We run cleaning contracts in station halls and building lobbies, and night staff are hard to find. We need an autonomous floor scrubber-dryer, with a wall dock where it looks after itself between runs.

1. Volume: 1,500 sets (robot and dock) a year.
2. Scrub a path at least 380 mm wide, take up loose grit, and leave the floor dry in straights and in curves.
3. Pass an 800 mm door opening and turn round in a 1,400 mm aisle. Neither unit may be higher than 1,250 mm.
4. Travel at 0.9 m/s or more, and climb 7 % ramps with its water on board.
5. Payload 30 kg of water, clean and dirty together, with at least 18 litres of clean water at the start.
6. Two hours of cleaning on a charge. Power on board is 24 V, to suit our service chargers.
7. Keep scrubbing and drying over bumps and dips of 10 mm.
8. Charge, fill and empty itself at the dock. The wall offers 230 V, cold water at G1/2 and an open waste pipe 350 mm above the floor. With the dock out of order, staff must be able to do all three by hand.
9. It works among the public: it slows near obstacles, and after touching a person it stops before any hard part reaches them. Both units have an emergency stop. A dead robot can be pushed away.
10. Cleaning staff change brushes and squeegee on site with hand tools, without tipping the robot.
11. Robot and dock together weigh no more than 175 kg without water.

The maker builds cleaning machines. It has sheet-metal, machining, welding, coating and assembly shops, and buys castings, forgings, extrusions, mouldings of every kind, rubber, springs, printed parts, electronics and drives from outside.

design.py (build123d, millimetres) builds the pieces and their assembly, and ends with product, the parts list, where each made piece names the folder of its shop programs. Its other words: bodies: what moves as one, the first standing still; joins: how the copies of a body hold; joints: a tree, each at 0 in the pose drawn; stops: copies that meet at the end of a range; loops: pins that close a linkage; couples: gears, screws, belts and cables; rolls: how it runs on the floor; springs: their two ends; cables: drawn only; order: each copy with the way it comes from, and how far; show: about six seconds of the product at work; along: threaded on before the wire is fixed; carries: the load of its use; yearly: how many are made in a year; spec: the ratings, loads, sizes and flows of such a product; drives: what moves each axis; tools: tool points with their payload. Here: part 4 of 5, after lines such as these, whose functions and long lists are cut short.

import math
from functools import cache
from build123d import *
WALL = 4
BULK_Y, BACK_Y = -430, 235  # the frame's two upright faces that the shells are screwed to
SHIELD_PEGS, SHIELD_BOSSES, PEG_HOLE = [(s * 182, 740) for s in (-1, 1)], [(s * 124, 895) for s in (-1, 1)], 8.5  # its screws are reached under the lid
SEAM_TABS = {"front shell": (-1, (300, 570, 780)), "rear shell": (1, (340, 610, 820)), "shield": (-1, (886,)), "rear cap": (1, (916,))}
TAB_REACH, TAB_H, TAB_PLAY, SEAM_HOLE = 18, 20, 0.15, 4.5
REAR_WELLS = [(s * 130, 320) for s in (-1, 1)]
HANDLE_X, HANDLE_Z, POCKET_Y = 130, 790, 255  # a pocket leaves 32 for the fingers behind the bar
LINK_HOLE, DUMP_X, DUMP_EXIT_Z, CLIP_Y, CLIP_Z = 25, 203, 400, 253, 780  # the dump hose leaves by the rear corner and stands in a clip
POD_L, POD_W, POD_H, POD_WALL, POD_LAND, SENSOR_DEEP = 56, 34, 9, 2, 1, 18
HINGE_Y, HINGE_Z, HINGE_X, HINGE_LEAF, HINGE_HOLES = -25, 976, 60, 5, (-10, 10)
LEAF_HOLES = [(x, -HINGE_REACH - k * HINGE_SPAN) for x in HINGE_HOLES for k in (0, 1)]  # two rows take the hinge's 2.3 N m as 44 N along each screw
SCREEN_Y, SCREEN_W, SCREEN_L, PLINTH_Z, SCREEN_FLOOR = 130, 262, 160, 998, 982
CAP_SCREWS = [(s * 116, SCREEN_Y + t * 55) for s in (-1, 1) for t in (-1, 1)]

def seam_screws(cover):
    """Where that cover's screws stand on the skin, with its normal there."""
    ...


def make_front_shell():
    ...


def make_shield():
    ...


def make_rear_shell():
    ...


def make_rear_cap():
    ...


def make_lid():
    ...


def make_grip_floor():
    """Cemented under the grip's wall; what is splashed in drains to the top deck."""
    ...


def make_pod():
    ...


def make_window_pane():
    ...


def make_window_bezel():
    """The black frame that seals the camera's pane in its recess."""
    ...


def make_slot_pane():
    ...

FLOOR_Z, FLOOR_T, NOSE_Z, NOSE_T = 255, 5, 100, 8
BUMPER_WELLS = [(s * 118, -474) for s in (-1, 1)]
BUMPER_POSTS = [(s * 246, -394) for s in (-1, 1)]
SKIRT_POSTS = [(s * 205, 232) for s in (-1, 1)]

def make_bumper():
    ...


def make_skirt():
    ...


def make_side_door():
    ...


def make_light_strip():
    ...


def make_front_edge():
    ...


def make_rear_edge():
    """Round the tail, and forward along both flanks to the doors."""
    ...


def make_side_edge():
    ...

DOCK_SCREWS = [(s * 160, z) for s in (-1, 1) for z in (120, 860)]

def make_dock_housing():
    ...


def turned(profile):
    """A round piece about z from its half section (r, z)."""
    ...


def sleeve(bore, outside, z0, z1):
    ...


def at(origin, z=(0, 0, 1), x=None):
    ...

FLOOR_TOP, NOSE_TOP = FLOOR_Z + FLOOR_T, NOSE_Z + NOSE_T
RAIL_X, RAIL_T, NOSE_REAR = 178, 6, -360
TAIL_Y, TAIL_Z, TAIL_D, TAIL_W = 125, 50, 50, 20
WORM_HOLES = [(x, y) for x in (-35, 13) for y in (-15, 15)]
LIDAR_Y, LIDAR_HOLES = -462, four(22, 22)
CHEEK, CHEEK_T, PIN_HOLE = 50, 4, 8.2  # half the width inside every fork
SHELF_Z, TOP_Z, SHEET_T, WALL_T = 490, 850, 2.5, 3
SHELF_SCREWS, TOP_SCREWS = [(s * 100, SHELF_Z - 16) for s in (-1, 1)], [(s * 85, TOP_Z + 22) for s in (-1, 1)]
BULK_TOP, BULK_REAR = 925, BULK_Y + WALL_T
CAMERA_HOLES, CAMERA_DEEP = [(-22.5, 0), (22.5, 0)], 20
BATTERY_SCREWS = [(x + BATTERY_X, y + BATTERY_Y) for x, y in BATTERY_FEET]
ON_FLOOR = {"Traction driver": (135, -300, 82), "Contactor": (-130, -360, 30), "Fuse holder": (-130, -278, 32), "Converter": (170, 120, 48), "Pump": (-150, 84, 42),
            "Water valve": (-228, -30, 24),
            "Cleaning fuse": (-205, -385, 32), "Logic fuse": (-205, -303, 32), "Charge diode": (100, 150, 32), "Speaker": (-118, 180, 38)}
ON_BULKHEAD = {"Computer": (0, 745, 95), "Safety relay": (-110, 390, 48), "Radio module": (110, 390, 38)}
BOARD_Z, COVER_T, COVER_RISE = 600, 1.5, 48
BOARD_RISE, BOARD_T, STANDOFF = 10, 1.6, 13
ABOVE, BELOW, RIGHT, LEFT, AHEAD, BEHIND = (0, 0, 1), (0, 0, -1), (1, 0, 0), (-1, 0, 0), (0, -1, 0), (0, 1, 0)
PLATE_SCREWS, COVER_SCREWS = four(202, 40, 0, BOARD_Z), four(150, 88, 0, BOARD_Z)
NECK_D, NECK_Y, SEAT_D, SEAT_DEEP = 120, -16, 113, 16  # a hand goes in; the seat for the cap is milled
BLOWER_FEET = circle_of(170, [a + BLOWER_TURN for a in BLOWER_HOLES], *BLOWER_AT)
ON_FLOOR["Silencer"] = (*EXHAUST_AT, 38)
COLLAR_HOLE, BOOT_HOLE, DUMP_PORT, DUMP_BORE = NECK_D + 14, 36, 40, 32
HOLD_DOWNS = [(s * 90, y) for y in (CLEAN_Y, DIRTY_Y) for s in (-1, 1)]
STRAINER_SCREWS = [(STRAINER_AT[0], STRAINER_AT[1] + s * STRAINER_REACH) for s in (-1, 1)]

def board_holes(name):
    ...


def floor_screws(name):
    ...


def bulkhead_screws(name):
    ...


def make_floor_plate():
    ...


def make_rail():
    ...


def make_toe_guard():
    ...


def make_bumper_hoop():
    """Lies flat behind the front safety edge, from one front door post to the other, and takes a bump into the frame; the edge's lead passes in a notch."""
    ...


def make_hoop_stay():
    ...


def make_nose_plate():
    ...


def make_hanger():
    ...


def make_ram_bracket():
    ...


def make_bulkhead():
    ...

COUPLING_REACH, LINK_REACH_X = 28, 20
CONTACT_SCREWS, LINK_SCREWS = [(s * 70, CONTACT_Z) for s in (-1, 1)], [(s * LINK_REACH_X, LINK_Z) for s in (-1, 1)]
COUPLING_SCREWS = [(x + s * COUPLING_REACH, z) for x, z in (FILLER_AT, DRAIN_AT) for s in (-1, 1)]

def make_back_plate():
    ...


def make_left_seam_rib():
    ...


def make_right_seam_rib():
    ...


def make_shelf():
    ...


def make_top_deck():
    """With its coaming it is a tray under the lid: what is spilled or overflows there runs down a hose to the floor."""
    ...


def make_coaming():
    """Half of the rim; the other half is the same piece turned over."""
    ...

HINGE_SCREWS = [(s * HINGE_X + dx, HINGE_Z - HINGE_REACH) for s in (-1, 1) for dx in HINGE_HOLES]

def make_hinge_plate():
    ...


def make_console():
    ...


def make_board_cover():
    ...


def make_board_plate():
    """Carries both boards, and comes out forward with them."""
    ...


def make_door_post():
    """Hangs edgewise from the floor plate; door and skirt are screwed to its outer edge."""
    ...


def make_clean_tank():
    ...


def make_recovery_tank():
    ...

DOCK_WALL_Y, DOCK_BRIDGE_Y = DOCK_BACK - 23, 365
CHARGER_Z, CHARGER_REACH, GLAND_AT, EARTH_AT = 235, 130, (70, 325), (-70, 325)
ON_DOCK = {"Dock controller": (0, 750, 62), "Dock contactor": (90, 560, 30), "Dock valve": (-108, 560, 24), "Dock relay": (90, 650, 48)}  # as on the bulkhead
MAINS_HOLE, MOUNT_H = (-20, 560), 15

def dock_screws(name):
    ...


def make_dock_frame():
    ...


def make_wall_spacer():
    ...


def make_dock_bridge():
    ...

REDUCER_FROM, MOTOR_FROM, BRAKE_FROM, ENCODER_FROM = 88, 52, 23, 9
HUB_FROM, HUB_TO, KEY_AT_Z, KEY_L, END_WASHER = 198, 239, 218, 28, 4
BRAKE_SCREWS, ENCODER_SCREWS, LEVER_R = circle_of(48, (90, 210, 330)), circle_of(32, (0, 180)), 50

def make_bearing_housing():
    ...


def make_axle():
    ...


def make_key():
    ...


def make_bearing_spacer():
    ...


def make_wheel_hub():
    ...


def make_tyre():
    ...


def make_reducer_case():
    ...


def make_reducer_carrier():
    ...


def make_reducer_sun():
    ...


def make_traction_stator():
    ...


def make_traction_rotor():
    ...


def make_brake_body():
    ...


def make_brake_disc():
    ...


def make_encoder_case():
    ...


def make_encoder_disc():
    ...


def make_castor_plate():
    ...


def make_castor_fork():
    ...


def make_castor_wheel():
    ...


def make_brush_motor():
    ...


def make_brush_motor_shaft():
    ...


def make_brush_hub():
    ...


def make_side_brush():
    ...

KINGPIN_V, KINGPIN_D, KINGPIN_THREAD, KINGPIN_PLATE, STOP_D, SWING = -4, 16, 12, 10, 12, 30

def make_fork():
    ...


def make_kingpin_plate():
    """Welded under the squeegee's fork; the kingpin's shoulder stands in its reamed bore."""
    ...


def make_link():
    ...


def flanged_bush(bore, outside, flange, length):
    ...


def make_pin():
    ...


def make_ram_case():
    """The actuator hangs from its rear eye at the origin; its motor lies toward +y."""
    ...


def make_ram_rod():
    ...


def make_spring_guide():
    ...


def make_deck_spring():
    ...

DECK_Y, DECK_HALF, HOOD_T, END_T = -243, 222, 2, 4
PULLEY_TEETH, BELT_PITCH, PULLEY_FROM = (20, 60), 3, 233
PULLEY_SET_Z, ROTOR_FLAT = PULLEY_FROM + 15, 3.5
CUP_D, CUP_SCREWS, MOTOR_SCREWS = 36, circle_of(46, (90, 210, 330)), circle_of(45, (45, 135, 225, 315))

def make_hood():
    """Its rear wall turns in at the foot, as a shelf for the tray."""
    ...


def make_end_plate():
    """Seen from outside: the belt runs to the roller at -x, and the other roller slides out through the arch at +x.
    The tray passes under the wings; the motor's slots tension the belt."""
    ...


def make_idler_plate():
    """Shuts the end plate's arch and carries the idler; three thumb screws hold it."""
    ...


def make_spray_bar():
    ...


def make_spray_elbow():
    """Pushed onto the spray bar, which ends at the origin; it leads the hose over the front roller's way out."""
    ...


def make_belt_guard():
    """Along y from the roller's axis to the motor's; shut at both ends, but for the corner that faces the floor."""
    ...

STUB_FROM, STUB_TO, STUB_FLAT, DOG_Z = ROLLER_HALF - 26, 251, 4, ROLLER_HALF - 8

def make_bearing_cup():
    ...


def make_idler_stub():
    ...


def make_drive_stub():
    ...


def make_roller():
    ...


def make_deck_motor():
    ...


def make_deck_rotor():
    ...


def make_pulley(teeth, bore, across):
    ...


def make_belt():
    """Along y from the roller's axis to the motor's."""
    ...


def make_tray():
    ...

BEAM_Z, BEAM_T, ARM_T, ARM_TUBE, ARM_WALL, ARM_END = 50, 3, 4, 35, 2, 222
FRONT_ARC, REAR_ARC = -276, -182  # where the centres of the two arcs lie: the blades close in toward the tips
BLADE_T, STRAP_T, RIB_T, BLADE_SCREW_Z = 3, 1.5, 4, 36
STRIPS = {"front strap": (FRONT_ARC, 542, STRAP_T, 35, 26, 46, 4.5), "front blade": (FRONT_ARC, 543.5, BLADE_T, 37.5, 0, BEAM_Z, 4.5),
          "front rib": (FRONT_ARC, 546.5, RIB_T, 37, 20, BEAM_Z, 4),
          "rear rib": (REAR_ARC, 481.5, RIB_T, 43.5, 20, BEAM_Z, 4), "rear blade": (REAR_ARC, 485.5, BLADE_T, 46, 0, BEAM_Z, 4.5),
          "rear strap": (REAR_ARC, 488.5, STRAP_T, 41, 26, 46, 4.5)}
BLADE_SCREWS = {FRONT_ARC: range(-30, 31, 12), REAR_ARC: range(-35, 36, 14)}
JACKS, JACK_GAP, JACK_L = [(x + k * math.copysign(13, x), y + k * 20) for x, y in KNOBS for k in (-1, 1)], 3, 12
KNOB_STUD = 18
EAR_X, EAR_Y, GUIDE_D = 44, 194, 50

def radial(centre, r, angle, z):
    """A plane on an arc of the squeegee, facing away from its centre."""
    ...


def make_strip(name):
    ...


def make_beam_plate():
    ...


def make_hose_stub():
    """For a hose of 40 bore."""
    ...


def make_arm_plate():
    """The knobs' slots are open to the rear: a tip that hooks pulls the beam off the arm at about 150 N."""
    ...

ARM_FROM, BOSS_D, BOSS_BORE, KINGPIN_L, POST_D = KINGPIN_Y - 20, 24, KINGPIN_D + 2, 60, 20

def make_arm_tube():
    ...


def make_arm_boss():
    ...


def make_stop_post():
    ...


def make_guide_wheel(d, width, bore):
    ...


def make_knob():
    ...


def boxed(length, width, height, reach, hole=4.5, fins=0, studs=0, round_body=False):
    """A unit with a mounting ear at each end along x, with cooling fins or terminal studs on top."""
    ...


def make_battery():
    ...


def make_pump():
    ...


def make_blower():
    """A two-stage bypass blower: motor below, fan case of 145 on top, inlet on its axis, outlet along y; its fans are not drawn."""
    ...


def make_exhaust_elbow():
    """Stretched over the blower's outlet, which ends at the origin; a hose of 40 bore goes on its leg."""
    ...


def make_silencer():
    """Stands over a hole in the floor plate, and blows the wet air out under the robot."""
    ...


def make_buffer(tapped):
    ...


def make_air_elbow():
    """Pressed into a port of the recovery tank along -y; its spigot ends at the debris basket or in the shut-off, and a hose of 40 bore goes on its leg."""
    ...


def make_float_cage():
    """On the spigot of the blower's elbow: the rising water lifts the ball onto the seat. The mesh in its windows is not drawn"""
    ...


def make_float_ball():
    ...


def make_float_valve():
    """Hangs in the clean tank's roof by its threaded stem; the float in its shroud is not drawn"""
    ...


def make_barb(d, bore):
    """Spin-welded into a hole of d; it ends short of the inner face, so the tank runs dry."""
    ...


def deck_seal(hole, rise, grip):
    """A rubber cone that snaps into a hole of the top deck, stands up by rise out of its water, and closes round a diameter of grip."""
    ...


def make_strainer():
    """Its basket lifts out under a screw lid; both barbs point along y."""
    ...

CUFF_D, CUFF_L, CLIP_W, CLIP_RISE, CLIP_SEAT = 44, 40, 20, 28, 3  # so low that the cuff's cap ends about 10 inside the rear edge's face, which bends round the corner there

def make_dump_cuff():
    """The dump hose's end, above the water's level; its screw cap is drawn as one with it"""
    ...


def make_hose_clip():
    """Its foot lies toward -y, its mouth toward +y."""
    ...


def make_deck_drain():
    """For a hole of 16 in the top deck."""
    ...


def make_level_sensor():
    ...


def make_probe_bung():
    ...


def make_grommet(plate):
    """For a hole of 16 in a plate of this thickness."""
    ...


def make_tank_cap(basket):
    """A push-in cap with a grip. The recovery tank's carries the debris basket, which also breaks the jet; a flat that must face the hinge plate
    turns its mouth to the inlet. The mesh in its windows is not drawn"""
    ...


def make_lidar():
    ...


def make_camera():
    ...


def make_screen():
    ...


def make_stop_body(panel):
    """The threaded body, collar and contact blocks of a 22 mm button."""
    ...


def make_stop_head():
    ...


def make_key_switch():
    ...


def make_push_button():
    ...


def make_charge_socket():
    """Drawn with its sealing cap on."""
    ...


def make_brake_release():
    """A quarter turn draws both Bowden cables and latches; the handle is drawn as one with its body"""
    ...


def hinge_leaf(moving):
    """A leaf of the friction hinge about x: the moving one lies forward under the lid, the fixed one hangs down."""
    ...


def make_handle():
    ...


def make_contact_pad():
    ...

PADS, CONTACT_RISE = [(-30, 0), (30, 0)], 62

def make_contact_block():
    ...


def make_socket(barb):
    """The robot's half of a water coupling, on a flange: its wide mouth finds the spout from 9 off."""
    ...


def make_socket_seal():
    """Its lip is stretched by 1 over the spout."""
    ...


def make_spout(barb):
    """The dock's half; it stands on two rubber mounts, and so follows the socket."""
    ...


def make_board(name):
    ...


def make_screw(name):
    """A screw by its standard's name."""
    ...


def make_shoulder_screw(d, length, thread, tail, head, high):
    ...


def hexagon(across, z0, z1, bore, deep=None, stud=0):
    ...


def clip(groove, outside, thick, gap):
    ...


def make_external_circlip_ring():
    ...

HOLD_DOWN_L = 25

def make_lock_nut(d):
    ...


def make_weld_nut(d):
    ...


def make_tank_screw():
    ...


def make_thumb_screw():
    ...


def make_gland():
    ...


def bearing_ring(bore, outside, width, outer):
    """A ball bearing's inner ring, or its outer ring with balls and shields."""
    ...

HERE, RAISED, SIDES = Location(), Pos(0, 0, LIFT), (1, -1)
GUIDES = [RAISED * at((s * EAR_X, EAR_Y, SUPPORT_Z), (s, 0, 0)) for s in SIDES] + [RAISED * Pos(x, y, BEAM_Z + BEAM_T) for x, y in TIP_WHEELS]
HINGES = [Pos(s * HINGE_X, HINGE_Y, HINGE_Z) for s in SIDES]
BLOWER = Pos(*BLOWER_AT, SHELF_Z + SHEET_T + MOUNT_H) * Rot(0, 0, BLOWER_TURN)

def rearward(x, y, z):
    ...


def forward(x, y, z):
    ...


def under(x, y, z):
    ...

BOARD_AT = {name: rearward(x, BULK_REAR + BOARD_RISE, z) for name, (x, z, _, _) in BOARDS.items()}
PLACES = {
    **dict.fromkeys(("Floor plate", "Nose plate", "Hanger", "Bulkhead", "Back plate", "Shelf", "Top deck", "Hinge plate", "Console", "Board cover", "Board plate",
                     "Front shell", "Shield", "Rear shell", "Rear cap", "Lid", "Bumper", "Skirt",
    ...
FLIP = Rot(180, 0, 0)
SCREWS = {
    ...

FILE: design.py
    "jack": (f"ISO4026 M6x{JACK_L}", [RAISED * Pos(x, y, BEAM_Z + BEAM_T + JACK_L) for x, y in JACKS]),
    "strainer": ("ISO7380 M4x8", [Pos(x, y, TOP_Z + SHEET_T + 3) for x, y in STRAINER_SCREWS]),
    "hose clip": ("ISO7380 M4x14", [rearward(DUMP_X, CLIP_Y + CLIP_SEAT, CLIP_Z)]),
    "blade": ("ISO7380 M4x10", [RAISED * radial(centre, r, a, BLADE_SCREW_Z).location * turn
                                for centre, r, turn in ((FRONT_ARC, STRIPS["front strap"][1], FLIP), (REAR_ARC, STRIPS["rear strap"][1] + STRAP_T, HERE))
                                for a in BLADE_SCREWS[centre]]),
    "battery": ("ISO7380 M5x8", [Pos(x, y, FLOOR_TOP + 3) for x, y in BATTERY_SCREWS]),
    "floor units": ("ISO7380 M4x8", [Pos(x, y, FLOOR_TOP + 3) for name in ON_FLOOR for x, y in floor_screws(name)]),
    "cover": ("ISO7380 M4x8", [rearward(x, BULK_REAR + COVER_T, z) for x, z in COVER_SCREWS]),
    **{name: ("ISO7380 M4x10", [rearward(x, BULK_REAR + 3, z) for x, z in bulkhead_screws(name)]) for name in ON_BULKHEAD},
    "board": ("ISO4762 M3x6", [place * Pos(x, y, BOARD_T) for name, place in BOARD_AT.items() for x, y in board_holes(name)]),
    "board plate": ("ISO7380 M4x10", [forward(x, BULK_Y - WALL_T, z) for x, z in PLATE_SCREWS]),
    "camera": ("ISO4762 M3x8", [camera * under(x, y, -WALL_T) for camera in PLACES["Camera"] for x, y in CAMERA_HOLES]),
    "shelf": ("ISO7380 M5x10", [place for x, z in SHELF_SCREWS for place in (forward(x, BULK_Y, z), rearward(x, BACK_Y, z))]),
    **{job: ("ISO7380 M5x10", [rearward(x, y, z) for x, z in TOP_SCREWS]) for job, y in (("deck front", BULK_REAR + SHEET_T), ("deck rear", BACK_Y))},
    "blower": ("ISO7380 M4x8", [Pos(x, y, BLOWER.position.Z + 3) for x, y in BLOWER_FEET]),
    "bumper": ("ISO4762 M5x10", [Pos(x, y, NOSE_TOP + WALL) for x, y in BUMPER_WELLS] + [under(x, y, FLOOR_Z - WALL) for x, y in BUMPER_POSTS]),
    "skirt": ("ISO4762 M5x10", [under(x, y, FLOOR_Z - WALL) for x, y in SKIRT_POSTS]),
    **{f"{cover} seam": ("ISO7380 M4x12", [at(p + n * 0.03, n) for p, n in seam_screws(cover)]) for cover in SEAM_TABS},
    "shield": ("TAPPING 4.8x13", [rearward(x, BULK_REAR, z) for x, z in SHIELD_BOSSES]),
    "rear shell": ("ISO4762 M5x12", [rearward(x, BACK_Y + WALL, z) for x, z in REAR_WELLS]),
    "handle": ("ISO4762 M6x20", [rearward(s * HANDLE_X, BACK_Y + WALL + 8, HANDLE_Z) for s in SIDES]),
    "rear cap": ("ISO7380 M5x12", [Pos(x, y, SCREEN_FLOOR) for x, y in CAP_SCREWS]),
    "lid": ("TAPPING 3.5x13", [hinge * under(x, y, HINGE_LEAF - 3) for hinge in HINGES for x, y in LEAF_HOLES]),
    "hinge": ("ISO7380 M4x12", [rearward(x, HINGE_Y + HINGE_LEAF + SHEET_T, z) for x, z in HINGE_SCREWS]),
    "contacts": ("ISO7380 M5x10", [rearward(x, BACK_Y + 3, z) for x, z in CONTACT_SCREWS]),
    "couplings": ("ISO7380 M4x10", [rearward(x, BACK_Y + 3, z) for x, z in COUPLING_SCREWS + LINK_SCREWS]),
    "dock contacts": ("ISO7380 M5x10", [forward(x, DOCK_BRIDGE_Y - 3, z) for x, z in CONTACT_SCREWS]),
    "charger": ("ISO7380 M5x10", [forward(s * CHARGER_REACH, DOCK_WALL_Y - 3, CHARGER_Z) for s in SIDES]),
    "earth": ("ISO7380 M5x8", [forward(EARTH_AT[0], DOCK_WALL_Y, EARTH_AT[1])]),
    "dock spouts": ("ISO7380 M4x8", [forward(x, DOCK_BRIDGE_Y - MOUNT_H - 3, z) for x, z in COUPLING_SCREWS]),
    "dock link": ("ISO7380 M4x10", [forward(x, DOCK_BRIDGE_Y - 3, z) for x, z in LINK_SCREWS]),
    "dock units": ("ISO7380 M4x10", [forward(x, DOCK_WALL_Y - 3, z) for name in ON_DOCK for x, z in dock_screws(name)]),
    "dock housing": ("ISO4762 M5x12", [forward(x, DOCK_WALL_Y - WALL, z) for x, z in DOCK_SCREWS]),
}
SCREW_COPIES = {}
for job, (size, spots) in SCREWS.items():
    row = PLACES.setdefault(size, [])
    SCREW_COPIES[job] = [f"{size}-{len(row) + k + 1}" for k in range(len(spots))]
    row += spots

# Nuts behind thin sheet, by the piece that they are welded to or the job that they lock: their kind, what goes into them, and how far behind its head they sit.
heads = lambda *jobs: [place for job in jobs for place in SCREWS[job][1]]
NUTS = {
    "Bulkhead": [("Weld nut M4", heads(*ON_BULKHEAD, "board plate"), 3 + WALL_T), ("Weld nut M4", heads("cover"), COVER_T + WALL_T),
                 ("Weld nut M4", PLACES["Lid buffer"], WALL_T), ("Weld nut M5", heads("deck front"), SHEET_T + WALL_T)],
    "Back plate": [("Weld nut M4", heads("couplings"), 3 + WALL_T), ("Weld nut M5", heads("contacts"), 3 + WALL_T), ("Weld nut M5", heads("rear shell"), WALL + WALL_T),
                   ("Weld nut M6", heads("handle"), 8 + WALL + WALL_T)],
    "Shelf": [("Weld nut M4", PLACES["Blower mount"], SHEET_T), ("Weld nut M5", heads("shelf"), WALL_T + SHEET_T)],
    "Top deck": [("Weld nut M5", heads("deck rear"), WALL_T + SHEET_T), ("Weld nut M4", heads("strainer"), 3 + SHEET_T),
                 ("Weld nut M6", [under(x, y, TOP_Z) for x, y in HOLD_DOWNS], SHEET_T)],
    "Console": [("Weld nut M5", heads("rear cap"), WALL + SHEET_T)],
    **{rib: [("Weld nut M4", heads(*(f"{cover} seam" for cover in SEAM_TABS))[k::2], WALL + TAB_PLAY + WALL_T + 0.03)]
       for k, rib in enumerate(("Right seam rib", "Left seam rib"))},
    "Dock frame": [("Weld nut M5", heads("charger"), 3 + WALL_T), ("Weld nut M5", heads("earth"), WALL_T), ("Weld nut M5", heads("dock housing"), WALL + WALL_T),
                   ("Weld nut M4", heads("dock units"), 3 + WALL_T)],
    "Dock bridge": [("Weld nut M4", PLACES["Spout mount"], SHEET_T), ("Weld nut M4", heads("dock link"), 3 + SHEET_T), ("Weld nut M5", heads("dock contacts"), 3 + SHEET_T)],
    "Beam plate": [("Stainless weld nut", PLACES["Knob"], ARM_T + JACK_GAP + BEAM_T)],
    "hose clip": [("Lock nut M4", heads("hose clip"), CLIP_SEAT + WALL)],
    "hinge": [("Lock nut M4", heads("hinge"), SHEET_T + 3)],
    "tail rollers": [("Lock nut M10", PLACES["Tail screw"], RAIL_T)],
    "support wheels": [("Lock nut M6", GUIDES[:2], ARM_T)],
    "tip wheels": [("Lock nut M6", GUIDES[2:], BEAM_T)],
}
NUT_COPIES = {}
for host, sets in NUTS.items():
    for kind, spots, grip in sets:
        for spot in spots:
            PLACES.setdefault(kind, []).append(spot * Pos(0, 0, -grip) * FLIP * Rot(0, 0, 30))
            NUT_COPIES.setdefault(host, []).append(f"{kind}-{len(PLACES[kind])}")


def placed(name, piece=None):
    piece = piece or make_screw(name)
    return [place * piece for place in PLACES[name]]


if __name__ == "__main__":
    assembly = Compound(children=[
        *placed("Front shell", make_front_shell()),  # Front shell
        *placed("Shield", make_shield()),  # Shield
        *placed("Rear shell", make_rear_shell()),  # Rear shell
        *placed("Rear cap", make_rear_cap()),  # Rear cap
        *placed("Lid", make_lid()),  # Lid
        *placed("Bumper", make_bumper()),  # Bumper
        *placed("Skirt", make_skirt()),  # Skirt
        *placed("Pod", make_pod()),  # Pod
        *placed("Window pane", make_window_pane()),  # Window pane
        *placed("Slot pane", make_slot_pane()),  # Slot pane
        *placed("Window bezel", make_window_bezel()),  # Window bezel
        *placed("Grip floor", make_grip_floor()),  # Grip floor
        *placed("Light strip", make_light_strip()),  # Light strip
        *placed("Front edge", make_front_edge()),  # Front edge
        *placed("Side edge", make_side_edge()),  # Side edge
        *placed("Rear edge", make_rear_edge()),  # Rear edge
        *placed("Transducer", sleeve(0, 14, -SENSOR_DEEP, POD_H - 0.5)),  # Transducer
        *placed("Transducer ring", sleeve(13.8, 16.9, POD_H - 1, POD_H - 0.3)),  # Transducer ring
        *placed("Floor plate", make_floor_plate()),  # Floor plate
        *placed("Rail", make_rail()),  # Rail
        *placed("Nose plate", make_nose_plate()),  # Nose plate
        *placed("Hanger", make_hanger()),  # Hanger
        *placed("Actuator bracket", make_ram_bracket()),  # Actuator bracket
        *placed("Bulkhead", make_bulkhead()),  # Bulkhead
        *placed("Back plate", make_back_plate()),  # Back plate
        *placed("Left seam rib", make_left_seam_rib()),  # Left seam rib
        *placed("Right seam rib", make_right_seam_rib()),  # Right seam rib
        *placed("Shelf", make_shelf()),  # Shelf
        *placed("Top deck", make_top_deck()),  # Top deck
        *placed("Coaming", make_coaming()),  # Coaming
        *placed("Deck drain", make_deck_drain()),  # Deck drain
        *placed("Hinge plate", make_hinge_plate()),  # Hinge plate
        *placed("Console", make_console()),  # Console
        *placed("Board cover", make_board_cover()),  # Board cover
        *placed("Board plate", make_board_plate()),  # Board plate
        *placed("Door post", make_door_post()),  # Door post
        *placed("Side door", make_side_door()),  # Side door
        *placed("Bumper hoop", make_bumper_hoop()),  # Bumper hoop
        *placed("Hoop stay", make_hoop_stay()),  # Hoop stay
        *placed("Toe guard", make_toe_guard()),  # Toe guard
        *placed("Bearing housing", make_bearing_housing()),  # Bearing housing
        *placed("Axle", make_axle()),  # Axle
        *placed("Bearing spacer", make_bearing_spacer()),  # Bearing spacer
        *placed("Wheel bearing inner", bearing_ring(20, 47, 14, False)),  # Wheel bearing inner
        *placed("Wheel bearing outer", bearing_ring(20, 47, 14, True)),  # Wheel bearing outer
        *placed("Circlip", make_external_circlip_ring()),  # Circlip
        *placed("Shaft seal", sleeve(28, 40.3, 0, 7)),  # Shaft seal
        *placed("Key", make_key()),  # Key
        *placed("Wheel hub", make_wheel_hub()),  # Wheel hub
        *placed("Tyre", make_tyre()),  # Tyre
        *placed("Wheel washer", sleeve(8.4, 23, 0, END_WASHER)),  # Wheel washer
        *placed("Wedge washer", sleeve(8.7, 13.5, 0, 2)),  # Wedge washer
        *placed("Reducer case", make_reducer_case()),  # Reducer case
        *placed("Reducer carrier", make_reducer_carrier()),  # Reducer carrier
        *placed("Reducer sun", make_reducer_sun()),  # Reducer sun
        *placed("Traction stator", make_traction_stator()),  # Traction stator
        *placed("Traction rotor", make_traction_rotor()),  # Traction rotor
        *placed("Brake body", make_brake_body()),  # Brake body
        *placed("Brake disc", make_brake_disc()),  # Brake disc
        *placed("Encoder case", make_encoder_case()),  # Encoder case
        *placed("Encoder disc", make_encoder_disc()),  # Encoder disc
        *placed("Castor plate", make_castor_plate()),  # Castor plate
        *placed("Castor fork", make_castor_fork()),  # Castor fork
        *placed("Castor wheel", make_castor_wheel()),  # Castor wheel
        *placed("Tail roller", make_guide_wheel(TAIL_D, TAIL_W, 12)),  # Tail roller
        *placed("Tail screw", make_shoulder_screw(12, TAIL_W, 10, 18, 18, 9)),  # Tail screw
        *placed("Lock nut M10", make_lock_nut(10)),  # Lock nut M10
        *placed("Brush motor", make_brush_motor()),  # Brush motor
        *placed("Brush motor shaft", make_brush_motor_shaft()),  # Brush motor shaft
        *placed("Brush hub", make_brush_hub()),  # Brush hub
        *placed("Side brush", make_side_brush()),  # Side brush
        *placed("Fork", make_fork()),  # Fork
        *placed("Link", make_link()),  # Link
        *placed("Link bush", flanged_bush(8, 10, 15, 5.5)),  # Link bush
        *placed("Pin", make_pin()),  # Pin
        *placed("Pin clip", clip(7, 14, 0.9, 5.8)),  # Pin clip
        *placed("Pin spacer", sleeve(8.2, 14, 0, CHEEK - 11)),  # Pin spacer
        *placed("Actuator case", make_ram_case()),  # Actuator case
        *placed("Actuator rod", make_ram_rod()),  # Actuator rod
        *placed("Deck spring", make_deck_spring()),  # Deck spring
        *placed("Spring guide", make_spring_guide()),  # Spring guide
        *placed("Spring washer", sleeve(20.1, 28, 0, 1)),  # Spring washer
        *placed("Idler plate", make_idler_plate()),  # Idler plate
        *placed("Thumb screw", make_thumb_screw()),  # Thumb screw
        *placed("Weld nut M4", make_weld_nut(4)),  # Weld nut M4
        *placed("Weld nut M5", make_weld_nut(5)),  # Weld nut M5
        *placed("Weld nut M6", make_weld_nut(6)),  # Weld nut M6
        *placed("Stainless weld nut", make_weld_nut(6)),  # Stainless weld nut
        *placed("Lock nut M4", make_lock_nut(4)),  # Lock nut M4
        *placed("Lock nut M6", make_lock_nut(6)),  # Lock nut M6
        *placed("Hood", make_hood()),  # Hood
        *placed("End plate", make_end_plate()),  # End plate
        *placed("Spray bar", make_spray_bar()),  # Spray bar
        *placed("Spray plug", turned([(0, -8), (3.8, -8), (4.5, -7), (4.5, 0), (5.5, 0), (5.5, 3), (0, 3)])),  # Spray plug
        *placed("Spray elbow", make_spray_elbow()),  # Spray elbow
        *placed("Belt guard", make_belt_guard()),  # Belt guard
        *placed("Bearing cup", make_bearing_cup()),  # Bearing cup
        *placed("Drive stub", make_drive_stub()),  # Drive stub
        *placed("Idler stub", make_idler_stub()),  # Idler stub
        *placed("Drive pin", sleeve(0, 5, 0, 30)),  # Drive pin
        *placed("Roller bearing inner", bearing_ring(12, 28, 8, False)),  # Roller bearing inner
        *placed("Roller bearing outer", bearing_ring(12, 28, 8, True)),  # Roller bearing outer
        *placed("Cup plug", turned([(0, 0), (9, 0), (9, -3.5), (10.8, -3.5), (11.3, -2.8), (11.3, 0), (13, 0), (13, 1.5), (0, 1.5)])),  # Cup plug
        *placed("Roller", make_roller()),  # Roller
        *placed("Deck motor", make_deck_motor()),  # Deck motor
        *placed("Deck rotor", make_deck_rotor()),  # Deck rotor
        *placed("Motor pulley", make_pulley(PULLEY_TEETH[0], 8, ROTOR_FLAT)),  # Motor pulley
        *placed("Roller pulley", make_pulley(PULLEY_TEETH[1], 10, STUB_FLAT)),  # Roller pulley
        *placed("Belt", make_belt()),  # Belt
        *placed("Tray", make_tray()),  # Tray
        *placed("Beam plate", make_beam_plate()),  # Beam plate
        *placed("Front strap", make_strip("front strap")),  # Front strap
        *placed("Front blade", make_strip("front blade")),  # Front blade
        *placed("Front rib", make_strip("front rib")),  # Front rib
        *placed("Rear rib", make_strip("rear rib")),  # Rear rib
        *placed("Rear blade", make_strip("rear blade")),  # Rear blade
        *placed("Rear strap", make_strip("rear strap")),  # Rear strap
        *placed("Hose stub", make_hose_stub()),  # Hose stub
        *placed("Arm plate", make_arm_plate()),  # Arm plate
        *placed("Arm tube", make_arm_tube()),  # Arm tube
        *placed("Arm boss", make_arm_boss()),  # Arm boss
        *placed("Arm bush", flanged_bush(KINGPIN_D, BOSS_BORE, 24, 17)),  # Arm bush
        *placed("Kingpin plate", make_kingpin_plate()),  # Kingpin plate
        *placed("Kingpin", make_shoulder_screw(KINGPIN_D, KINGPIN_L, KINGPIN_THREAD, 20, 24, 11)),  # Kingpin
        *placed("Kingpin nut", make_lock_nut(KINGPIN_THREAD)),  # Kingpin nut
        *placed("Stop post", make_stop_post()),  # Stop post
        *placed("Guide wheel", make_guide_wheel(GUIDE_D, 16, 8)),  # Guide wheel
        *placed("Guide screw", make_shoulder_screw(8, 16, 6, 11, 13, 5.5)),  # Guide screw
        *placed("Knob", make_knob()),  # Knob
        *placed("Thin nut", hexagon(10, 0, 3.2, 6)),  # Thin nut
        *placed("Clean tank", make_clean_tank()),  # Clean tank
        *placed("Recovery tank", make_recovery_tank()),  # Recovery tank
        *placed("Clean cap", make_tank_cap(0)),  # Clean cap
        *placed("Recovery cap", make_tank_cap(135)),  # Recovery cap
        *placed("Tank barb", make_barb(16, 6)),  # Tank barb
        *placed("Drain barb", make_barb(25, 17)),  # Drain barb
        *placed("Dump barb", make_barb(DUMP_PORT, DUMP_BORE - 3)),  # Dump barb
        *placed("Dump cuff", make_dump_cuff()),  # Dump cuff
        *placed("Hose clip", make_hose_clip()),  # Hose clip
        *placed("Probe bung", make_probe_bung()),  # Probe bung
        *placed("Grommet", make_grommet(FLOOR_T)),  # Grommet
        *placed("Sheet grommet", make_grommet(SHEET_T)),  # Sheet grommet
        *placed("Level sensor", make_level_sensor()),  # Level sensor
        *placed("Air elbow", make_air_elbow()),  # Air elbow
        *placed("Float cage", make_float_cage()),  # Float cage
        *placed("Float ball", make_float_ball()),  # Float ball
        *placed("Float valve", make_float_valve()),  # Float valve
        *placed("Valve nut", hexagon(19, 0, 4.5, 16)),  # Valve nut
        *placed("Neck seal", deck_seal(COLLAR_HOLE, 12, NECK_D - 1.6)),  # Neck seal
        *placed("Port seal", deck_seal(BOOT_HOLE, 20, 2.6)),  # Port seal
        *placed("Inlet seal", deck_seal(BOOT_HOLE, 28, 11)),  # Inlet seal
        *placed("Tank screw", make_tank_screw()),  # Tank screw
        *placed("Exhaust elbow", make_exhaust_elbow()),  # Exhaust elbow
        *placed("Silencer", make_silencer()),  # Silencer
        *placed("Blower", make_blower()),  # Blower
        *placed("Blower mount", make_buffer(True)),  # Blower mount
        *placed("Lid buffer", make_buffer(False)),  # Lid buffer
        *placed("Pump", make_pump()),  # Pump
        *placed("Water valve", boxed(34, 30, 52, ON_FLOOR["Water valve"][2], studs=2)),  # Water valve
        *placed("Strainer", make_strainer()),  # Strainer
        *placed("Battery", make_battery()),  # Battery
        *placed("Traction driver", boxed(150, 98, 36, ON_FLOOR["Traction driver"][2], fins=12)),  # Traction driver
        *placed("Contactor", boxed(46, 44, 58, ON_FLOOR["Contactor"][2], studs=2)),  # Contactor
        *placed("Fuse holder", boxed(50, 28, 26, ON_FLOOR["Fuse holder"][2], studs=2)),  # Fuse holder
        *placed("Cleaning fuse", boxed(50, 28, 26, ON_FLOOR["Cleaning fuse"][2], studs=2)),  # Cleaning fuse
        *placed("Logic fuse", boxed(50, 28, 26, ON_FLOOR["Logic fuse"][2], studs=2)),  # Logic fuse
        *placed("Charge diode", boxed(50, 34, 26, ON_FLOOR["Charge diode"][2], studs=2)),  # Charge diode
        *placed("Converter", boxed(80, 74, 32, ON_FLOOR["Converter"][2], fins=8)),  # Converter
        *placed("Computer", boxed(176, 96, 50, ON_BULKHEAD["Computer"][2], fins=16)),  # Computer
        *placed("Safety relay", boxed(82, 45, 70, ON_BULKHEAD["Safety relay"][2])),  # Safety relay
        *placed("Speaker", boxed(60, 60, 28, ON_FLOOR["Speaker"][2], round_body=True)),  # Speaker
        *placed("Radio module", boxed(62, 50, 22, ON_BULKHEAD["Radio module"][2], studs=2)),  # Radio module
        *placed("Controller board", make_board("Controller board")),  # Controller board
        *placed("Cleaning board", make_board("Cleaning board")),  # Cleaning board
        *placed("Standoff", hexagon(5.5, 0, STANDOFF, 3, 6, 6)),  # Standoff
        *placed("Lidar", make_lidar()),  # Lidar
        *placed("Camera", make_camera()),  # Camera
        *placed("Screen", make_screen()),  # Screen
        *placed("Stop body", make_stop_body(WALL)),  # Stop body
        *placed("Stop head", make_stop_head()),  # Stop head
        *placed("Button nut", sleeve(22, 29, 0, 6)),  # Button nut
        *placed("Key switch", make_key_switch()),  # Key switch
        *placed("Brake release", make_brake_release()),  # Brake release
        *placed("Reset button", make_push_button()),  # Reset button
        *placed("Charge socket", make_charge_socket()),  # Charge socket
        *placed("Hinge leaf", hinge_leaf(True)),  # Hinge leaf
        *placed("Hinge base", hinge_leaf(False)),  # Hinge base
        *placed("Handle", make_handle()),  # Handle
        *placed("Contact block", make_contact_block()),  # Contact block
        *placed("Contact pad", make_contact_pad()),  # Contact pad
        *placed("Filler", make_socket(10)),  # Filler
        *placed("Filler seal", make_socket_seal()),  # Filler seal
        *placed("Drain cock", make_socket(19)),  # Drain cock
        *placed("Drain seal", make_socket_seal()),  # Drain seal
        *placed("Infrared link", boxed(22, 22, 58, LINK_REACH_X, round_body=True)),  # Infrared link
        *placed("Dock housing", make_dock_housing()),  # Dock housing
        *placed("Dock frame", make_dock_frame()),  # Dock frame
        *placed("Dock bridge", make_dock_bridge()),  # Dock bridge
        *placed("Wall spacer", make_wall_spacer()),  # Wall spacer
        *placed("Start button", make_push_button()),  # Start button
        *placed("Dock relay", boxed(82, 24, 70, ON_DOCK["Dock relay"][2])),  # Dock relay
        *placed("Dock spout", make_spout(10)),  # Dock spout
        *placed("Dock drain", make_spout(19)),  # Dock drain
        *placed("Spout mount", make_buffer(True)),  # Spout mount
        *placed("Dock valve", boxed(34, 30, 52, ON_DOCK["Dock valve"][2], studs=2)),  # Dock valve
        *placed("Dock contactor", boxed(46, 44, 58, ON_DOCK["Dock contactor"][2], studs=2)),  # Dock contactor
        *placed("Dock controller", boxed(108, 90, 55, ON_DOCK["Dock controller"][2])),  # Dock controller
        *placed("Charger", boxed(240, 120, 70, CHARGER_REACH, 5.5, fins=22)),  # Charger
        *placed("Gland", make_gland()),  # Gland
        *placed("Gland nut", hexagon(22, 0, 4.5, 16)),  # Gland nut
        *placed("Dock lamp", turned([(0, -14), (4, -14), (4, 0), (5.5, 0), (4.5, 2), (0, 2.5)])),  # Dock lamp
        *placed("Lamp nut", hexagon(11, 0, 3, 8)),  # Lamp nut
        *placed("ISO4026 M3x4"),  # ISO4026 M3x4
        *placed("ISO4026 M4x6"),  # ISO4026 M4x6
        *placed("ISO4026 M6x12"),  # ISO4026 M6x12
        *placed("ISO4762 M3x12"),  # ISO4762 M3x12
        *placed("ISO4762 M3x20"),  # ISO4762 M3x20
        *placed("ISO4762 M3x35"),  # ISO4762 M3x35
        *placed("ISO4762 M3x6"),  # ISO4762 M3x6
        *placed("ISO4762 M3x8"),  # ISO4762 M3x8
        *placed("ISO4762 M5x10"),  # ISO4762 M5x10
        *placed("ISO4762 M5x12"),  # ISO4762 M5x12
        *placed("ISO4762 M5x90"),  # ISO4762 M5x90
        *placed("ISO4762 M6x16"),  # ISO4762 M6x16
        *placed("ISO4762 M6x20"),  # ISO4762 M6x20
        *placed("ISO7380 M4x10"),  # ISO7380 M4x10
        *placed("ISO7380 M4x12"),  # ISO7380 M4x12
        *placed("ISO7380 M4x14"),  # ISO7380 M4x14
        *placed("ISO7380 M4x6"),  # ISO7380 M4x6
        *placed("ISO7380 M4x8"),  # ISO7380 M4x8
        *placed("ISO7380 M5x10"),  # ISO7380 M5x10
        *placed("ISO7380 M5x12"),  # ISO7380 M5x12
        *placed("ISO7380 M5x8"),  # ISO7380 M5x8
        *placed("ISO7380 M8x12"),  # ISO7380 M8x12
        *placed("ISO7380 M8x20"),  # ISO7380 M8x20
        *placed("TAPPING 3.5x13"),  # TAPPING 3.5x13
        *placed("TAPPING 4.8x13"),  # TAPPING 4.8x13
    ])


# ---------------------------------------------------------------- the product
WHITE, GREY = "#e9ebe7 plastic", "#78838a plastic"
WHEEL = "polyurethane drive wheel 200 x 50, cast iron, bore 20 with keyway"
REDUCER = "planetary reducer 30:1, two stages, 84 x 44, 40 N m, hollow output"
TRACTION_MOTOR = "flat brushless motor 24 V 150 W, 3000 rpm, 0.48 N m, Hall sensors"
BRAKE = "power-off holding brake 56 mm, 1 N m, 24 V 8 W, D bore 8, with hand release lever, tapped for an encoder"
ENCODER = "incremental encoder 1000 lines, 5 V, bore 8"
CASTOR = "plate castor with a 75 mm polyurethane wheel, 100 high, 75 kg"
WORM_MOTOR = "worm gear motor 24 V 100 rpm, 0.65 N m, 58 x 40, shaft 8 x 28"
ACTUATOR = "electric linear actuator 24 V, 750 N, 10 mm/s, stroke 60, self-locking, with end switches"
DECK_MOTOR = "sealed DC motor 63 mm, 24 V 200 W, 3000 rpm, 0.64 N m"
ROLLER_BEARING = "stainless ball bearing S6001-2RS, 12 x 28 x 8, two contact seals, waterproof grease"
SONAR = "sealed ultrasonic sensor 14 mm, 58 kHz, 12 V, with its own step-up driver, band-pass amplifier and one-wire trigger and echo line"
SHUT_OFF = "ball-float shut-off in a mesh demister cage, for a 40 mm spigot"
FILLER = "docking water inlet with check valve and lip seal, for a 20 mm spout"
DRAIN_COCK = "self-closing docking drain socket with lip seal, opened by a 20 mm spout, for 19 mm hose"
STOP_BUTTON = "emergency stop button 22 mm, 40 mm low head, twist release, 2 NC"
HINGE = "torque hinge 40 wide, 2.3 N m, one long leaf with four holes"

PUSH_BUTTON = "sealed push button 22 mm, flush, 2 NO"


def thread(d, start, end, male=False):
    return {"male": male, "d": d, "pitch": {3: 0.5, 4: 0.7, 5: 0.8, 6: 1, 8: 1.25, 10: 1.5, 12: 1.75, 16: 1.5, 22: 1.5}[d], "from": start, "to": end}


def threads(d, z0, z1, spots, male=False):
    return [thread(d, (x, y, z0), (x, y, z1), male) for x, y in spots]


def made(material, finish):
    return {"material": material, "finish": finish}


def bought(name, finish, grams, material, **more):
    return {"bought": name, "finish": finish, "grams": grams, "material": material, **more}


PIECES = {
    "Front shell": made("ABS", WHITE),
    "Shield": made("ABS", GREY),
    "Rear shell": made("ABS", WHITE),
    "Rear cap": made("ABS", GREY),
    "Lid": made("ABS", GREY),
    "Bumper": made("PC-ABS", GREY),
    "Skirt": made("PC-ABS", GREY),
    "Pod": made("ABS", WHITE),
    "Window pane": made("acrylic", "black plastic"),
    "Slot pane": made("acrylic", "black plastic"),
    "Window bezel": made("rubber EPDM", "black rubber"),
    "Grip floor": made("ABS", GREY),
    "Light strip": bought("LED strip in an opal PVC sleeve, 12 V 8 W, 26 x 3", "#d6e2f7 plastic", 75, "PVC"),
    "Front edge": bought("pressure-sensing safety edge 24 x 11, 780 long", "black rubber", 215, "rubber EPDM"),
    "Side edge": bought("pressure-sensing safety edge 24 x 11, 304 long, with a plug in its lead", "black rubber", 85, "rubber EPDM"),
    "Rear edge": bought("pressure-sensing safety edge 24 x 11, 1224 long", "black rubber", 340, "rubber EPDM"),
    "Transducer": bought(SONAR, "#dcdedb paint", 9, "aluminium"),
    "Transducer ring": bought(SONAR, "#6b6a66 rubber", 0.1, "silicone"),
    "Floor plate": made("mild steel S235", "black paint"),
    "Rail": made("mild steel S235", "black paint"),
    "Nose plate": made("mild steel S235", "black paint"),
    "Hanger": made("mild steel S235", "black paint"),
    "Actuator bracket": made("mild steel S235", "black paint"),
    "Bulkhead": made("mild steel S235", "black paint"),
    "Back plate": made("mild steel S235", "black paint"),
    "Left seam rib": made("mild steel S235", "black paint"),
    "Right seam rib": made("mild steel S235", "black paint"),
    "Shelf": made("mild steel S235", "black paint"),
    "Top deck": made("mild steel S235", "black paint"),
    "Coaming": made("mild steel S235", "black paint"),
    "Deck drain": bought("rubber drain grommet for a hole of 16, with a spigot for 10 mm hose", "black rubber", 3, "rubber EPDM"),
    "Hinge plate": made("mild steel S235", "black paint"),
    "Console": made("mild steel S235", "black paint"),
    "Board cover": made("aluminium 5052-H32", "aluminium"),
    "Board plate": made("aluminium 5052-H32", "aluminium"),
    "Door post": made("mild steel S235", "black paint"),
    "Side door": made("aluminium 5052-H32", "#78838a paint"),
    "Bumper hoop": made("mild steel S235", "black paint"),
    "Hoop stay": made("mild steel S235", "black paint"),
    "Toe guard": made("mild steel S235", "black paint"),
    "Bearing housing": made("aluminium 6061-T6", "aluminium"),
    "Axle": made("stainless steel 303", "stainless steel"),
    "Bearing spacer": made("stainless steel 303", "stainless steel"),
    "Wheel bearing inner": {"bought": "BEARING 6204"},
    "Wheel bearing outer": {"bought": "BEARING 6204"},
    "Circlip": bought("shaft circlip DIN 471 20 x 1.2, groove 19 x 1.3", "blackened spring steel", 1.308, "spring steel"),
    "Shaft seal": bought("radial shaft seal 28 x 40 x 7", "black rubber", 9, "rubber NBR"),
    "Key": bought("parallel key DIN 6885 A 6 x 6 x 28", "steel", 7.5, "steel C45"),
    "Wheel hub": bought(WHEEL, "#50555a paint", 2900, "cast iron"),
    "Tyre": bought(WHEEL, "#9a9c9a rubber", 480, "polyurethane"),
    "Wheel washer": bought("thick washer DIN 6340 8.4 x 23 x 4", "blackened steel", 11, "steel C45"),
    "Wedge washer": bought("wedge-locking washer pair DIN 25201 M8", "stainless steel", 1.2, "stainless steel 316"),
    "Reducer case": bought(REDUCER, "blackened steel", 850, "steel"),
    "Reducer carrier": bought(REDUCER, "steel", 520, "steel"),
    "Reducer sun": bought(REDUCER, "steel", 15, "steel"),
    "Traction stator": bought(TRACTION_MOTOR, "black paint", 750, "steel", threads=threads(3, MOTOR_FROM, MOTOR_FROM + 8, BRAKE_SCREWS)),
    "Traction rotor": bought(TRACTION_MOTOR, "steel", 250, "steel"),
    "Brake body": bought(BRAKE, "zinc steel", 330, "steel", threads=threads(3, BRAKE_FROM, BRAKE_FROM + 8, ENCODER_SCREWS)),
    "Brake disc": bought(BRAKE, "blackened steel", 25, "steel"),
    "Encoder case": bought(ENCODER, "black plastic", 20, "PA6"),
    "Encoder disc": bought(ENCODER, "aluminium", 4, "aluminium"),
    "Castor plate": bought(CASTOR, "zinc steel", 153, "zinc steel"),
    "Castor fork": bought(CASTOR, "zinc steel", 194, "zinc steel"),
    "Castor wheel": bought(CASTOR, "grey rubber", 87, "polyurethane"),
    "Tail roller": bought("nylon heavy-duty roller 50 x 20, bore 12, 100 kg", "white plastic", 42, "PA6"),
    "Tail screw": bought("shoulder screw 12 x 20, M10", "stainless steel", 45, "stainless steel 304", threads=threads(10, 0, -18, [(0, 0)], True)),
    "Lock nut M10": {"bought": "ISO7040 M10"},
    "Brush motor": bought(WORM_MOTOR, "zinc alloy", 390, "zinc alloy", threads=threads(4, 0, 8, WORM_HOLES)),
    "Brush motor shaft": bought(WORM_MOTOR, "steel", 25, "steel"),
    "Brush hub": made("aluminium 6061-T6", "aluminium"),
    "Side brush": bought("side brush 220, nylon tufts in a PP hub", "black plastic", 110, "PA6"),
    "Fork": made("stainless steel 304", "stainless steel"),
    "Link": made("stainless steel 304", "stainless steel"),
    "Link bush": bought("flanged plain bush 8 x 10 x 5.5, flange 15, plastic", "#d8cf9a plastic", 0.4, "acetal (POM)"),
    "Pin": bought("grooved clevis pin 8 x 113, hardened stainless", "stainless steel", 47, "stainless steel 420"),
    "Pin clip": {"bought": "DIN6799 7", "flexible": True},
    "Pin spacer": bought("spacer sleeve 8.2 x 14 x 39, nylon", "white plastic", 4.5, "PA6"),
    "Actuator case": bought(ACTUATOR, "aluminium", 673, "aluminium"),
    "Actuator rod": bought(ACTUATOR, "chrome", 217, "steel"),
    "Deck spring": made("stainless steel 304", "stainless steel"),
    "Spring guide": made("stainless steel 303", "stainless steel"),
    "Spring washer": bought("shim washer DIN 988 20 x 28 x 1, A2", "stainless steel", 2.4, "stainless steel 304"),
    "Idler plate": made("stainless steel 304", "stainless steel"),
    "Thumb screw": bought("knurled thumb screw M4 x 8, with a shank 8 x 28", "stainless steel", 19, "stainless steel 304", threads=threads(4, 0, -8, [(0, 0)], True)),
    "Weld nut M4": bought("hexagon weld nut DIN 929 M4", "black paint", 1.5, "mild steel S235", threads=threads(4, -0.6, 3.5, [(0, 0)])),
    "Weld nut M5": bought("hexagon weld nut DIN 929 M5", "black paint", 2, "mild steel S235", threads=threads(5, -0.6, 4, [(0, 0)])),
    "Weld nut M6": bought("hexagon weld nut DIN 929 M6", "black paint", 3, "mild steel S235", threads=threads(6, -0.6, 5, [(0, 0)])),
    "Stainless weld nut": bought("hexagon weld nut DIN 929 M6, A2", "stainless steel", 3, "stainless steel 304", threads=threads(6, -0.6, 5, [(0, 0)])),
    "Lock nut M4": {"bought": "ISO10511 M4"},
    "Lock nut M6": {"bought": "ISO7040 M6"},
    "Hood": made("stainless steel 304", "stainless steel"),
    "End plate": made("stainless steel 304", "stainless steel"),
    "Spray bar": made("stainless steel 304", "stainless steel"),
    "Spray plug": bought("rubber plug for a bore of 8", "black rubber", 1, "rubber EPDM"),
    "Spray elbow": bought("push-on rubber elbow for 10 mm tube and 8 mm hose", "black rubber", 6, "rubber EPDM"),
    "Belt guard": made("stainless steel 304", "stainless steel"),
    "Bearing cup": made("aluminium 6061-T6", "aluminium"),
    "Drive stub": made("stainless steel 303", "stainless steel"),
    "Idler stub": made("stainless steel 303", "stainless steel"),
    "Drive pin": {"bought": "ISO2338 5x30"},
    "Roller bearing inner": bought(ROLLER_BEARING, "stainless steel", 6, "stainless steel 420"),
    "Roller bearing outer": bought(ROLLER_BEARING, "stainless steel", 16, "stainless steel 420"),
    "Cup plug": bought("rubber blanking plug for a hole of 22", "black rubber", 2, "rubber EPDM"),
    "Roller": bought("cylindrical scrubbing brush 100 x 428, nylon on a PP core", "#2a4fb0 plastic", 950, "PP"),
    "Deck motor": bought(DECK_MOTOR, "black paint", 1150, "steel", threads=threads(5, DECK_HALF, DECK_HALF - 9, MOTOR_SCREWS)),
    "Deck rotor": bought(DECK_MOTOR, "steel", 550, "steel"),
    "Motor pulley": bought("timing pulley HTD 3M, 20 teeth, 9 mm belt, D bore 8", "aluminium", 10, "aluminium",
                           threads=[thread(3, (0, 7.2, PULLEY_SET_Z), (0, ROTOR_FLAT, PULLEY_SET_Z))]),
    "Roller pulley": bought("timing pulley HTD 3M, 60 teeth, 9 mm belt, D bore 10", "aluminium", 85, "aluminium",
                            threads=[thread(3, (0, 9, PULLEY_SET_Z), (0, STUB_FLAT, PULLEY_SET_Z))]),
    "Belt": bought("timing belt HTD 3M, high-power grade CXP, 9 wide, endless, 354 long, 118 teeth", "black rubber", 9, "rubber CR"),
    "Tray": made("PP", "black plastic"),
    "Beam plate": made("stainless steel 304", "stainless steel"),
    "Front strap": made("stainless steel 304", "stainless steel"),
    "Front blade": made("rubber NR", "#a3202a rubber"),
    "Front rib": made("stainless steel 304", "stainless steel"),
    "Rear rib": made("stainless steel 304", "stainless steel"),
    "Rear blade": made("rubber NR", "#a3202a rubber"),
    "Rear strap": made("stainless steel 304", "stainless steel"),
    "Hose stub": made("stainless steel 304", "stainless steel"),
    "Arm plate": made("stainless steel 304", "stainless steel"),
    "Arm tube": made("stainless steel 304", "stainless steel"),
    "Arm boss": made("stainless steel 304", "stainless steel"),
    "Arm bush": bought("flanged plain bush 16 x 18 x 17, flange 24, plastic", "#d8cf9a plastic", 1.6, "acetal (POM)"),
    "Kingpin plate": made("stainless steel 304", "stainless steel"),
    "Kingpin": bought("shoulder screw 16 x 60, M12 x 20, class 12.9, zinc flake", "zinc steel", 145, "alloy steel 42CrMo4",
                      threads=threads(KINGPIN_THREAD, 0, -20, [(0, 0)], True)),
    "Kingpin nut": {"bought": "ISO7040 M12"},
    "Stop post": made("stainless steel 304", "stainless steel"),
    "Guide wheel": bought("polyurethane guide wheel 50 x 16, bore 8", "#8c1c24 plastic", 35, "polyurethane"),
    "Guide screw": bought("shoulder screw 8 x 16, M6", "stainless steel", 13, "stainless steel 304", threads=threads(6, 0, -11, [(0, 0)], True)),
    "Knob": bought("star knob 40, M6 x 18 stud", "#1f9ad6 plastic", 22, "PA6", threads=threads(6, 0, -KNOB_STUD, [(0, 0)], True)),
    "Thin nut": {"bought": "ISO4035 M6", "material": "stainless steel 304", "finish": "stainless steel"},
    "Clean tank": made("HDPE", "#cfe3ee plastic"),
    "Recovery tank": made("HDPE", "#5b6166 plastic"),
    "Clean cap": bought("vented push-in tank cap 113", "#1f6fd0 rubber", 95, "rubber EPDM"),
    "Recovery cap": bought("push-in tank cap 113 with mesh debris basket", "black rubber", 230, "rubber EPDM"),
    "Tank barb": bought("spin-weld tank fitting 16 with a barb for 8 mm hose", "white plastic", 4, "HDPE"),
    "Drain barb": bought("spin-weld tank fitting 25 with a barb for 19 mm hose", "white plastic", 7, "HDPE"),
    "Dump barb": bought("spin-weld tank fitting 40 with a barb for 32 mm hose", "white plastic", 13, "HDPE"),
    "Dump cuff": bought("drain hose cuff with sealed screw cap, for 32 mm hose", "black plastic", 35, "PP"),
    "Hose clip": bought("snap-in pipe clip 44", "black plastic", 10, "PP"),
    "Float valve": bought("upright float valve, 6 bar, M16 x 1.5 stem, for 8 mm hose", "white plastic", 45, "PP", threads=threads(16, 8, 0, [(0, 0)], True)),
    "Valve nut": bought("brass lock nut M16 x 1.5, 19 across flats", "brass", 4, "brass", threads=threads(16, 0, 4.5, [(0, 0)])),
    "Float cage": bought(SHUT_OFF, "black plastic", 45, "PP"),
    "Float ball": bought(SHUT_OFF, "white plastic", 7, "PP"),
    "Neck seal": bought("conical rubber pipe collar for a pipe of 120 and a hole of 134", "black rubber", 18, "rubber EPDM"),
    "Port seal": bought("domed rubber grommet for a hole of 36 and a 3 mm lead", "black rubber", 6, "rubber EPDM"),
    "Inlet seal": bought("domed rubber grommet for a hole of 36 and a 12 mm hose", "black rubber", 8, "rubber EPDM"),
    "Tank screw": bought("nylon hexagon screw M6 x 25", "white plastic", 1.2, "PA6", threads=threads(6, 0, -HOLD_DOWN_L, [(0, 0)], True)),
    "Probe bung": bought("rubber bung for a hole of 12, bore 6", "black rubber", 2, "rubber EPDM"),
    "Grommet": bought("rubber grommet 12 x 16, for 5 mm plate", "black rubber", 2, "rubber EPDM"),
    "Sheet grommet": bought("rubber grommet 12 x 16, for 2.5 mm sheet", "black rubber", 1, "rubber EPDM"),
    "Level sensor": bought("water level probe 300, 12 V", "stainless steel", 60, "stainless steel 304"),
    "Air elbow": bought("push-in rubber elbow for a tank hole of 40 and 40 mm hose", "black rubber", 95, "rubber EPDM"),
    "Blower": bought("two-stage bypass vacuum blower 145, 24 V 450 W, 180 mbar", "zinc steel", 2400, "steel"),
    "Exhaust elbow": bought("rubber hose elbow, bore 36, 90 degrees", "black rubber", 35, "rubber EPDM"),
    "Silencer": bought("foam-lined exhaust silencer 60 x 150, for 40 mm hose", "black plastic", 110, "PP"),
    "Blower mount": bought("rubber buffer B 15 x 15, M4", "black rubber", 7, "rubber NR", threads=threads(4, 0, -10, [(0, 0)], True) + threads(4, 15, 8, [(0, 0)])),
    "Lid buffer": bought("rubber stop 15 x 15, M4 stud", "black rubber", 5, "rubber NR", threads=threads(4, 0, -10, [(0, 0)], True)),
    "Pump": bought("self-priming diaphragm water pump 24 V 15 W, 1.5 l/min", "black plastic", 480, "PP"),
    "Water valve": bought("water solenoid valve 2/2, 24 V 5 W, closed at rest", "white plastic", 110, "PP"),
    "Strainer": bought("top-opening basket strainer, 100 micron, clear screw lid, 8 mm hose", "#9fc4dd plastic", 90, "PP"),
    "Battery": bought("LiFePO4 battery 25.6 V 80 Ah with protection board, thermistors and CAN, IP67, booted terminals", "#23415f paint", 17500, "steel"),
    "Traction driver": bought("dual brushless servo driver 24 V, 2 x 30 A peak, CAN, brake outputs, inputs for torque off, safe direction and limited speed", "aluminium", 450, "aluminium"),
    "Contactor": bought("sealed DC contactor 100 A, 24 V coil, booted terminals", "black plastic", 380, "PA6"),
    "Fuse holder": bought("splash-proof covered fuse holder with 80 A fuse", "#b02a22 plastic", 70, "PA6"),
    "Cleaning fuse": bought("splash-proof covered fuse holder with 50 A fuse", "#b02a22 plastic", 60, "PA6"),
    "Logic fuse": bought("splash-proof covered fuse holder with 10 A fuse", "#b02a22 plastic", 60, "PA6"),
    "Charge diode": bought("potted ideal diode module 50 A, 60 V, with 40 A fuse, booted terminals", "aluminium", 90, "aluminium"),
    "Converter": bought("DC converter 24 V to 12 V, 10 A", "aluminium", 290, "aluminium"),
    "Computer": bought("fanless navigation computer 12 V 35 W", "dark grey paint", 1200, "aluminium"),
    "Safety relay": bought("configurable two-channel safety relay 24 V, 20 inputs, 4 safe outputs, monitored reset", "#e0b81c plastic", 240, "PA6"),
    "Speaker": bought("splash-proof speaker 60 mm, 8 ohm 5 W", "black paint", 120, "steel"),
    "Radio module": bought("4G and Wi-Fi router module 12 V 4 W", "black paint", 130, "aluminium"),
    "Controller board": made("FR4", "green"),
    "Cleaning board": made("FR4", "green"),
    "Standoff": bought("hexagon standoff M3 x 13, male and female", "brass", 2, "brass",
                       threads=threads(3, 0, -6, [(0, 0)], True) + threads(3, STANDOFF, STANDOFF - 6, [(0, 0)])),
    "Lidar": bought("planar lidar 25 m, 270 degrees, 12 V 4 W, Ethernet, with a field output", "black plastic", 250, "aluminium", threads=threads(3, 0, 7, LIDAR_HOLES)),
    "Camera": bought("depth camera 90 x 22 x 20, USB 3", "black paint", 70, "aluminium", threads=threads(3, 0, 7, CAMERA_HOLES)),
    "Screen": bought("sealed touch screen 10.1 inch, 12 V 6 W", "#20262b glass", 650, "glass"),
    "Stop body": bought(STOP_BUTTON, "black plastic", 42, "PA6", threads=threads(22, 0, -13, [(0, 0)], True)),
    "Stop head": bought(STOP_BUTTON, "#c81e28 plastic", 14, "PA6"),
    "Button nut": bought("fixing ring M22 x 1.5", "grey plastic", 4, "PA6", threads=threads(22, 0, 6, [(0, 0)])),
    "Key switch": bought("key switch 22 mm, 24 V 3 A", "black plastic", 60, "PA6", threads=threads(22, 0, -12, [(0, 0)], True)),
    "Brake release": bought("latching T-handle for two Bowden cables, 22 mm panel mount, with an NC switch", "#d8a514 plastic", 90, "PA6",
                            threads=threads(22, 0, -12, [(0, 0)], True)),
    "Reset button": bought(PUSH_BUTTON, "#1f6fd0 plastic", 35, "PA6", threads=threads(22, 0, -13, [(0, 0)], True)),
    "Charge socket": bought("keyed three-pole charging socket 22 mm, 10 A, with drive inhibit pin, shrouded, with sealing cap", "black plastic", 30, "PA6", threads=threads(22, 0, -12, [(0, 0)], True)),
    "Hinge leaf": bought(HINGE, "black paint", 20, "zinc"),
    "Hinge base": bought(HINGE, "black paint", 22, "zinc"),
    "Handle": bought("bridge handle 260, M6 through", "#7a858a plastic", 130, "PA6-GF30"),
    "Contact block": bought("sprung charging contact block, two poles, 40 A", "black plastic", 180, "PA6", threads=threads(6, CONTACT_RISE, CONTACT_RISE - 12, PADS)),
    "Contact pad": bought("nickel-plated copper charging pad 44 x 28, M6 stud", "nickel", 35, "copper", threads=threads(6, 0, -10, [(0, 0)], True)),
    "Filler": bought(FILLER, "#1f6fd0 plastic", 70, "acetal (POM)"),
    "Filler seal": bought(FILLER, "black rubber", 2, "rubber EPDM"),
    "Drain cock": bought(DRAIN_COCK, "black plastic", 80, "acetal (POM)"),
    "Drain seal": bought(DRAIN_COCK, "black rubber", 2, "rubber EPDM"),
    "Infrared link": bought("infrared docking beacon and two-way serial link, 10 to 30 V, IP65", "black plastic", 35, "PC"),
    "Dock housing": made("ABS", WHITE),
    "Dock frame": made("mild steel S235", "black paint"),
    "Dock bridge": made("mild steel S235", "black paint"),
    "Wall spacer": made("mild steel S235", "black paint"),
    "Start button": bought(PUSH_BUTTON, "#1f6fd0 plastic", 35, "PA6", threads=threads(22, 0, -13, [(0, 0)], True)),
    "Dock relay": bought("two-channel safety relay 24 V, three safe contacts, monitored reset", "#e0b81c plastic", 190, "PA6"),
    "Dock spout": bought("docking spout 20 on a flange, for 8 mm hose", "stainless steel", 210, "stainless steel 304"),
    "Dock drain": bought("docking spout 20 on a flange, for 19 mm hose", "stainless steel", 110, "stainless steel 304"),
    "Spout mount": bought("rubber buffer B 15 x 15, M4", "black rubber", 7, "rubber NR", threads=threads(4, 0, -10, [(0, 0)], True) + threads(4, 15, 8, [(0, 0)])),
    "Dock valve": bought("mains water solenoid valve 24 V 5 W, closed at rest, G1/2 inlet, with backflow preventer, 2 bar reducer and 4 l/min restrictor", "white plastic", 190, "PP"),
    "Dock contactor": bought("sealed DC contactor 100 A, 24 V coil, booted terminals", "black plastic", 380, "PA6"),
    "Dock controller": bought("programmable controller 24 V, four relay outputs, serial port", "grey plastic", 240, "PC"),
    "Charger": bought("sealed battery charger IP67, 230 V to 29.2 V 30 A, fused, with a 24 V 2 A auxiliary output", "aluminium", 3000, "aluminium"),
    "Gland": {"bought": "GLAND M16"},
    "Gland nut": bought("cable gland lock nut M16 x 1.5", "grey plastic", 1.5, "PA6", threads=threads(16, 0, 4.5, [(0, 0)])),
    "Dock lamp": bought("pilot lamp 8 mm, 24 V", "grey plastic", 4, "PC", threads=threads(8, 0, -14, [(0, 0)], True)),
    "Lamp nut": bought("panel nut M8", "grey plastic", 0.3, "PA6", threads=threads(8, 0, 3, [(0, 0)])),
    **{size: {"bought": size, "material": "stainless steel 304", "finish": "stainless steel"} for size, _ in SCREWS.values()},
}
for name, piece in PIECES.items():
    if "bought" not in piece:
        piece["folder"] = name.lower().replace(" ", "_")


def each(*names):
    return [f"{name}-{k + 1}" for name in names for k in range(len(PLACES[name]))]


def nth(k, *names):
    return [f"{name}-{k}" for name in names]


def some(name, *numbers):
    return [f"{name}-{k}" for k in numbers]


def screws(*jobs):
    return [copy for job in jobs for copy in SCREW_COPIES[job]]


def where(copy):
    name, k = copy.rsplit("-", 1)
    return PLACES[name][int(k) - 1]


def axis_of(copy):
    return tuple(round(v, 4) for v in Plane(where(copy)).z_dir)


def put(copies, way=None, travel=60):
    return {"put": copies, **({"from": way, "travel": travel} if way else {})}


def lead(copies, *moves):
    return {"put": copies, "path": moves}


def fit(copies, travel, way=1):
    """Steps that put each copy in along its own axis."""
    ways = {}
    for copy in copies:
        ways.setdefault(tuple(way * v for v in axis_of(copy)), []).append(copy)
    return [put(names, along, travel) for along, names in ways.items()]


def screw_in(*jobs):
    return [step for job in jobs for step in fit(SCREW_COPIES[job], float(SCREWS[job][0].split("x")[1]) + 2)]


def nuts(*hosts):
    return [copy for host in hosts for copy in NUT_COPIES[host]]


def nuts_on(*hosts):
    return fit(nuts(*hosts), 10)


def pin_in(*numbers):
    return [put(some("Pin", *numbers), RIGHT, 114), put(some("Pin clip", *numbers), BEHIND, 12)]


def group(name, steps, way=None, travel=0, path=None):
    return [{"group": name, "steps": steps}, lead([f"@{name}"], *path) if path else put([f"@{name}"], way, travel)]


HANDS = {1: "left", 2: "right"}  # as the robot drives: its left side is +x
ROLLERS = {1: "front", 2: "rear"}
OUT, IN = {1: RIGHT, 2: LEFT}, {1: LEFT, 2: RIGHT}
DOCK = [*each("Dock frame", "Dock bridge", "Dock housing", "Dock spout", "Dock drain", "Spout mount", *ON_DOCK, "Charger", "Gland", "Gland nut", "Dock lamp", "Lamp nut"),
        *each("Wall spacer", "Start button"), "Button nut-7",
        *nth(2, "Contact block", "Infrared link", "Stop body", "Stop head", "Button nut"), *some("Contact pad", 3, 4),
        *screws("dock contacts", "charger", "earth", "dock spouts", "dock link", "dock units", "dock housing"), *nuts("Dock frame", "Dock bridge")]

BODIES, JOINTS, LOOPS, COUPLES, MOTORS, JOINS = {"frame": ["Floor plate-1"]}, [], [], [], [], []


def joint(name, on, copies, place, axis, kind="hinge", **more):
    BODIES[name] = copies
    JOINTS.append({"name": name, "type": kind, "on": on, "moves": name, "at": tuple(place), "axis": axis, **more})


def join(how, piece, *others):
    JOINS.extend([other, piece, how] for other in others)
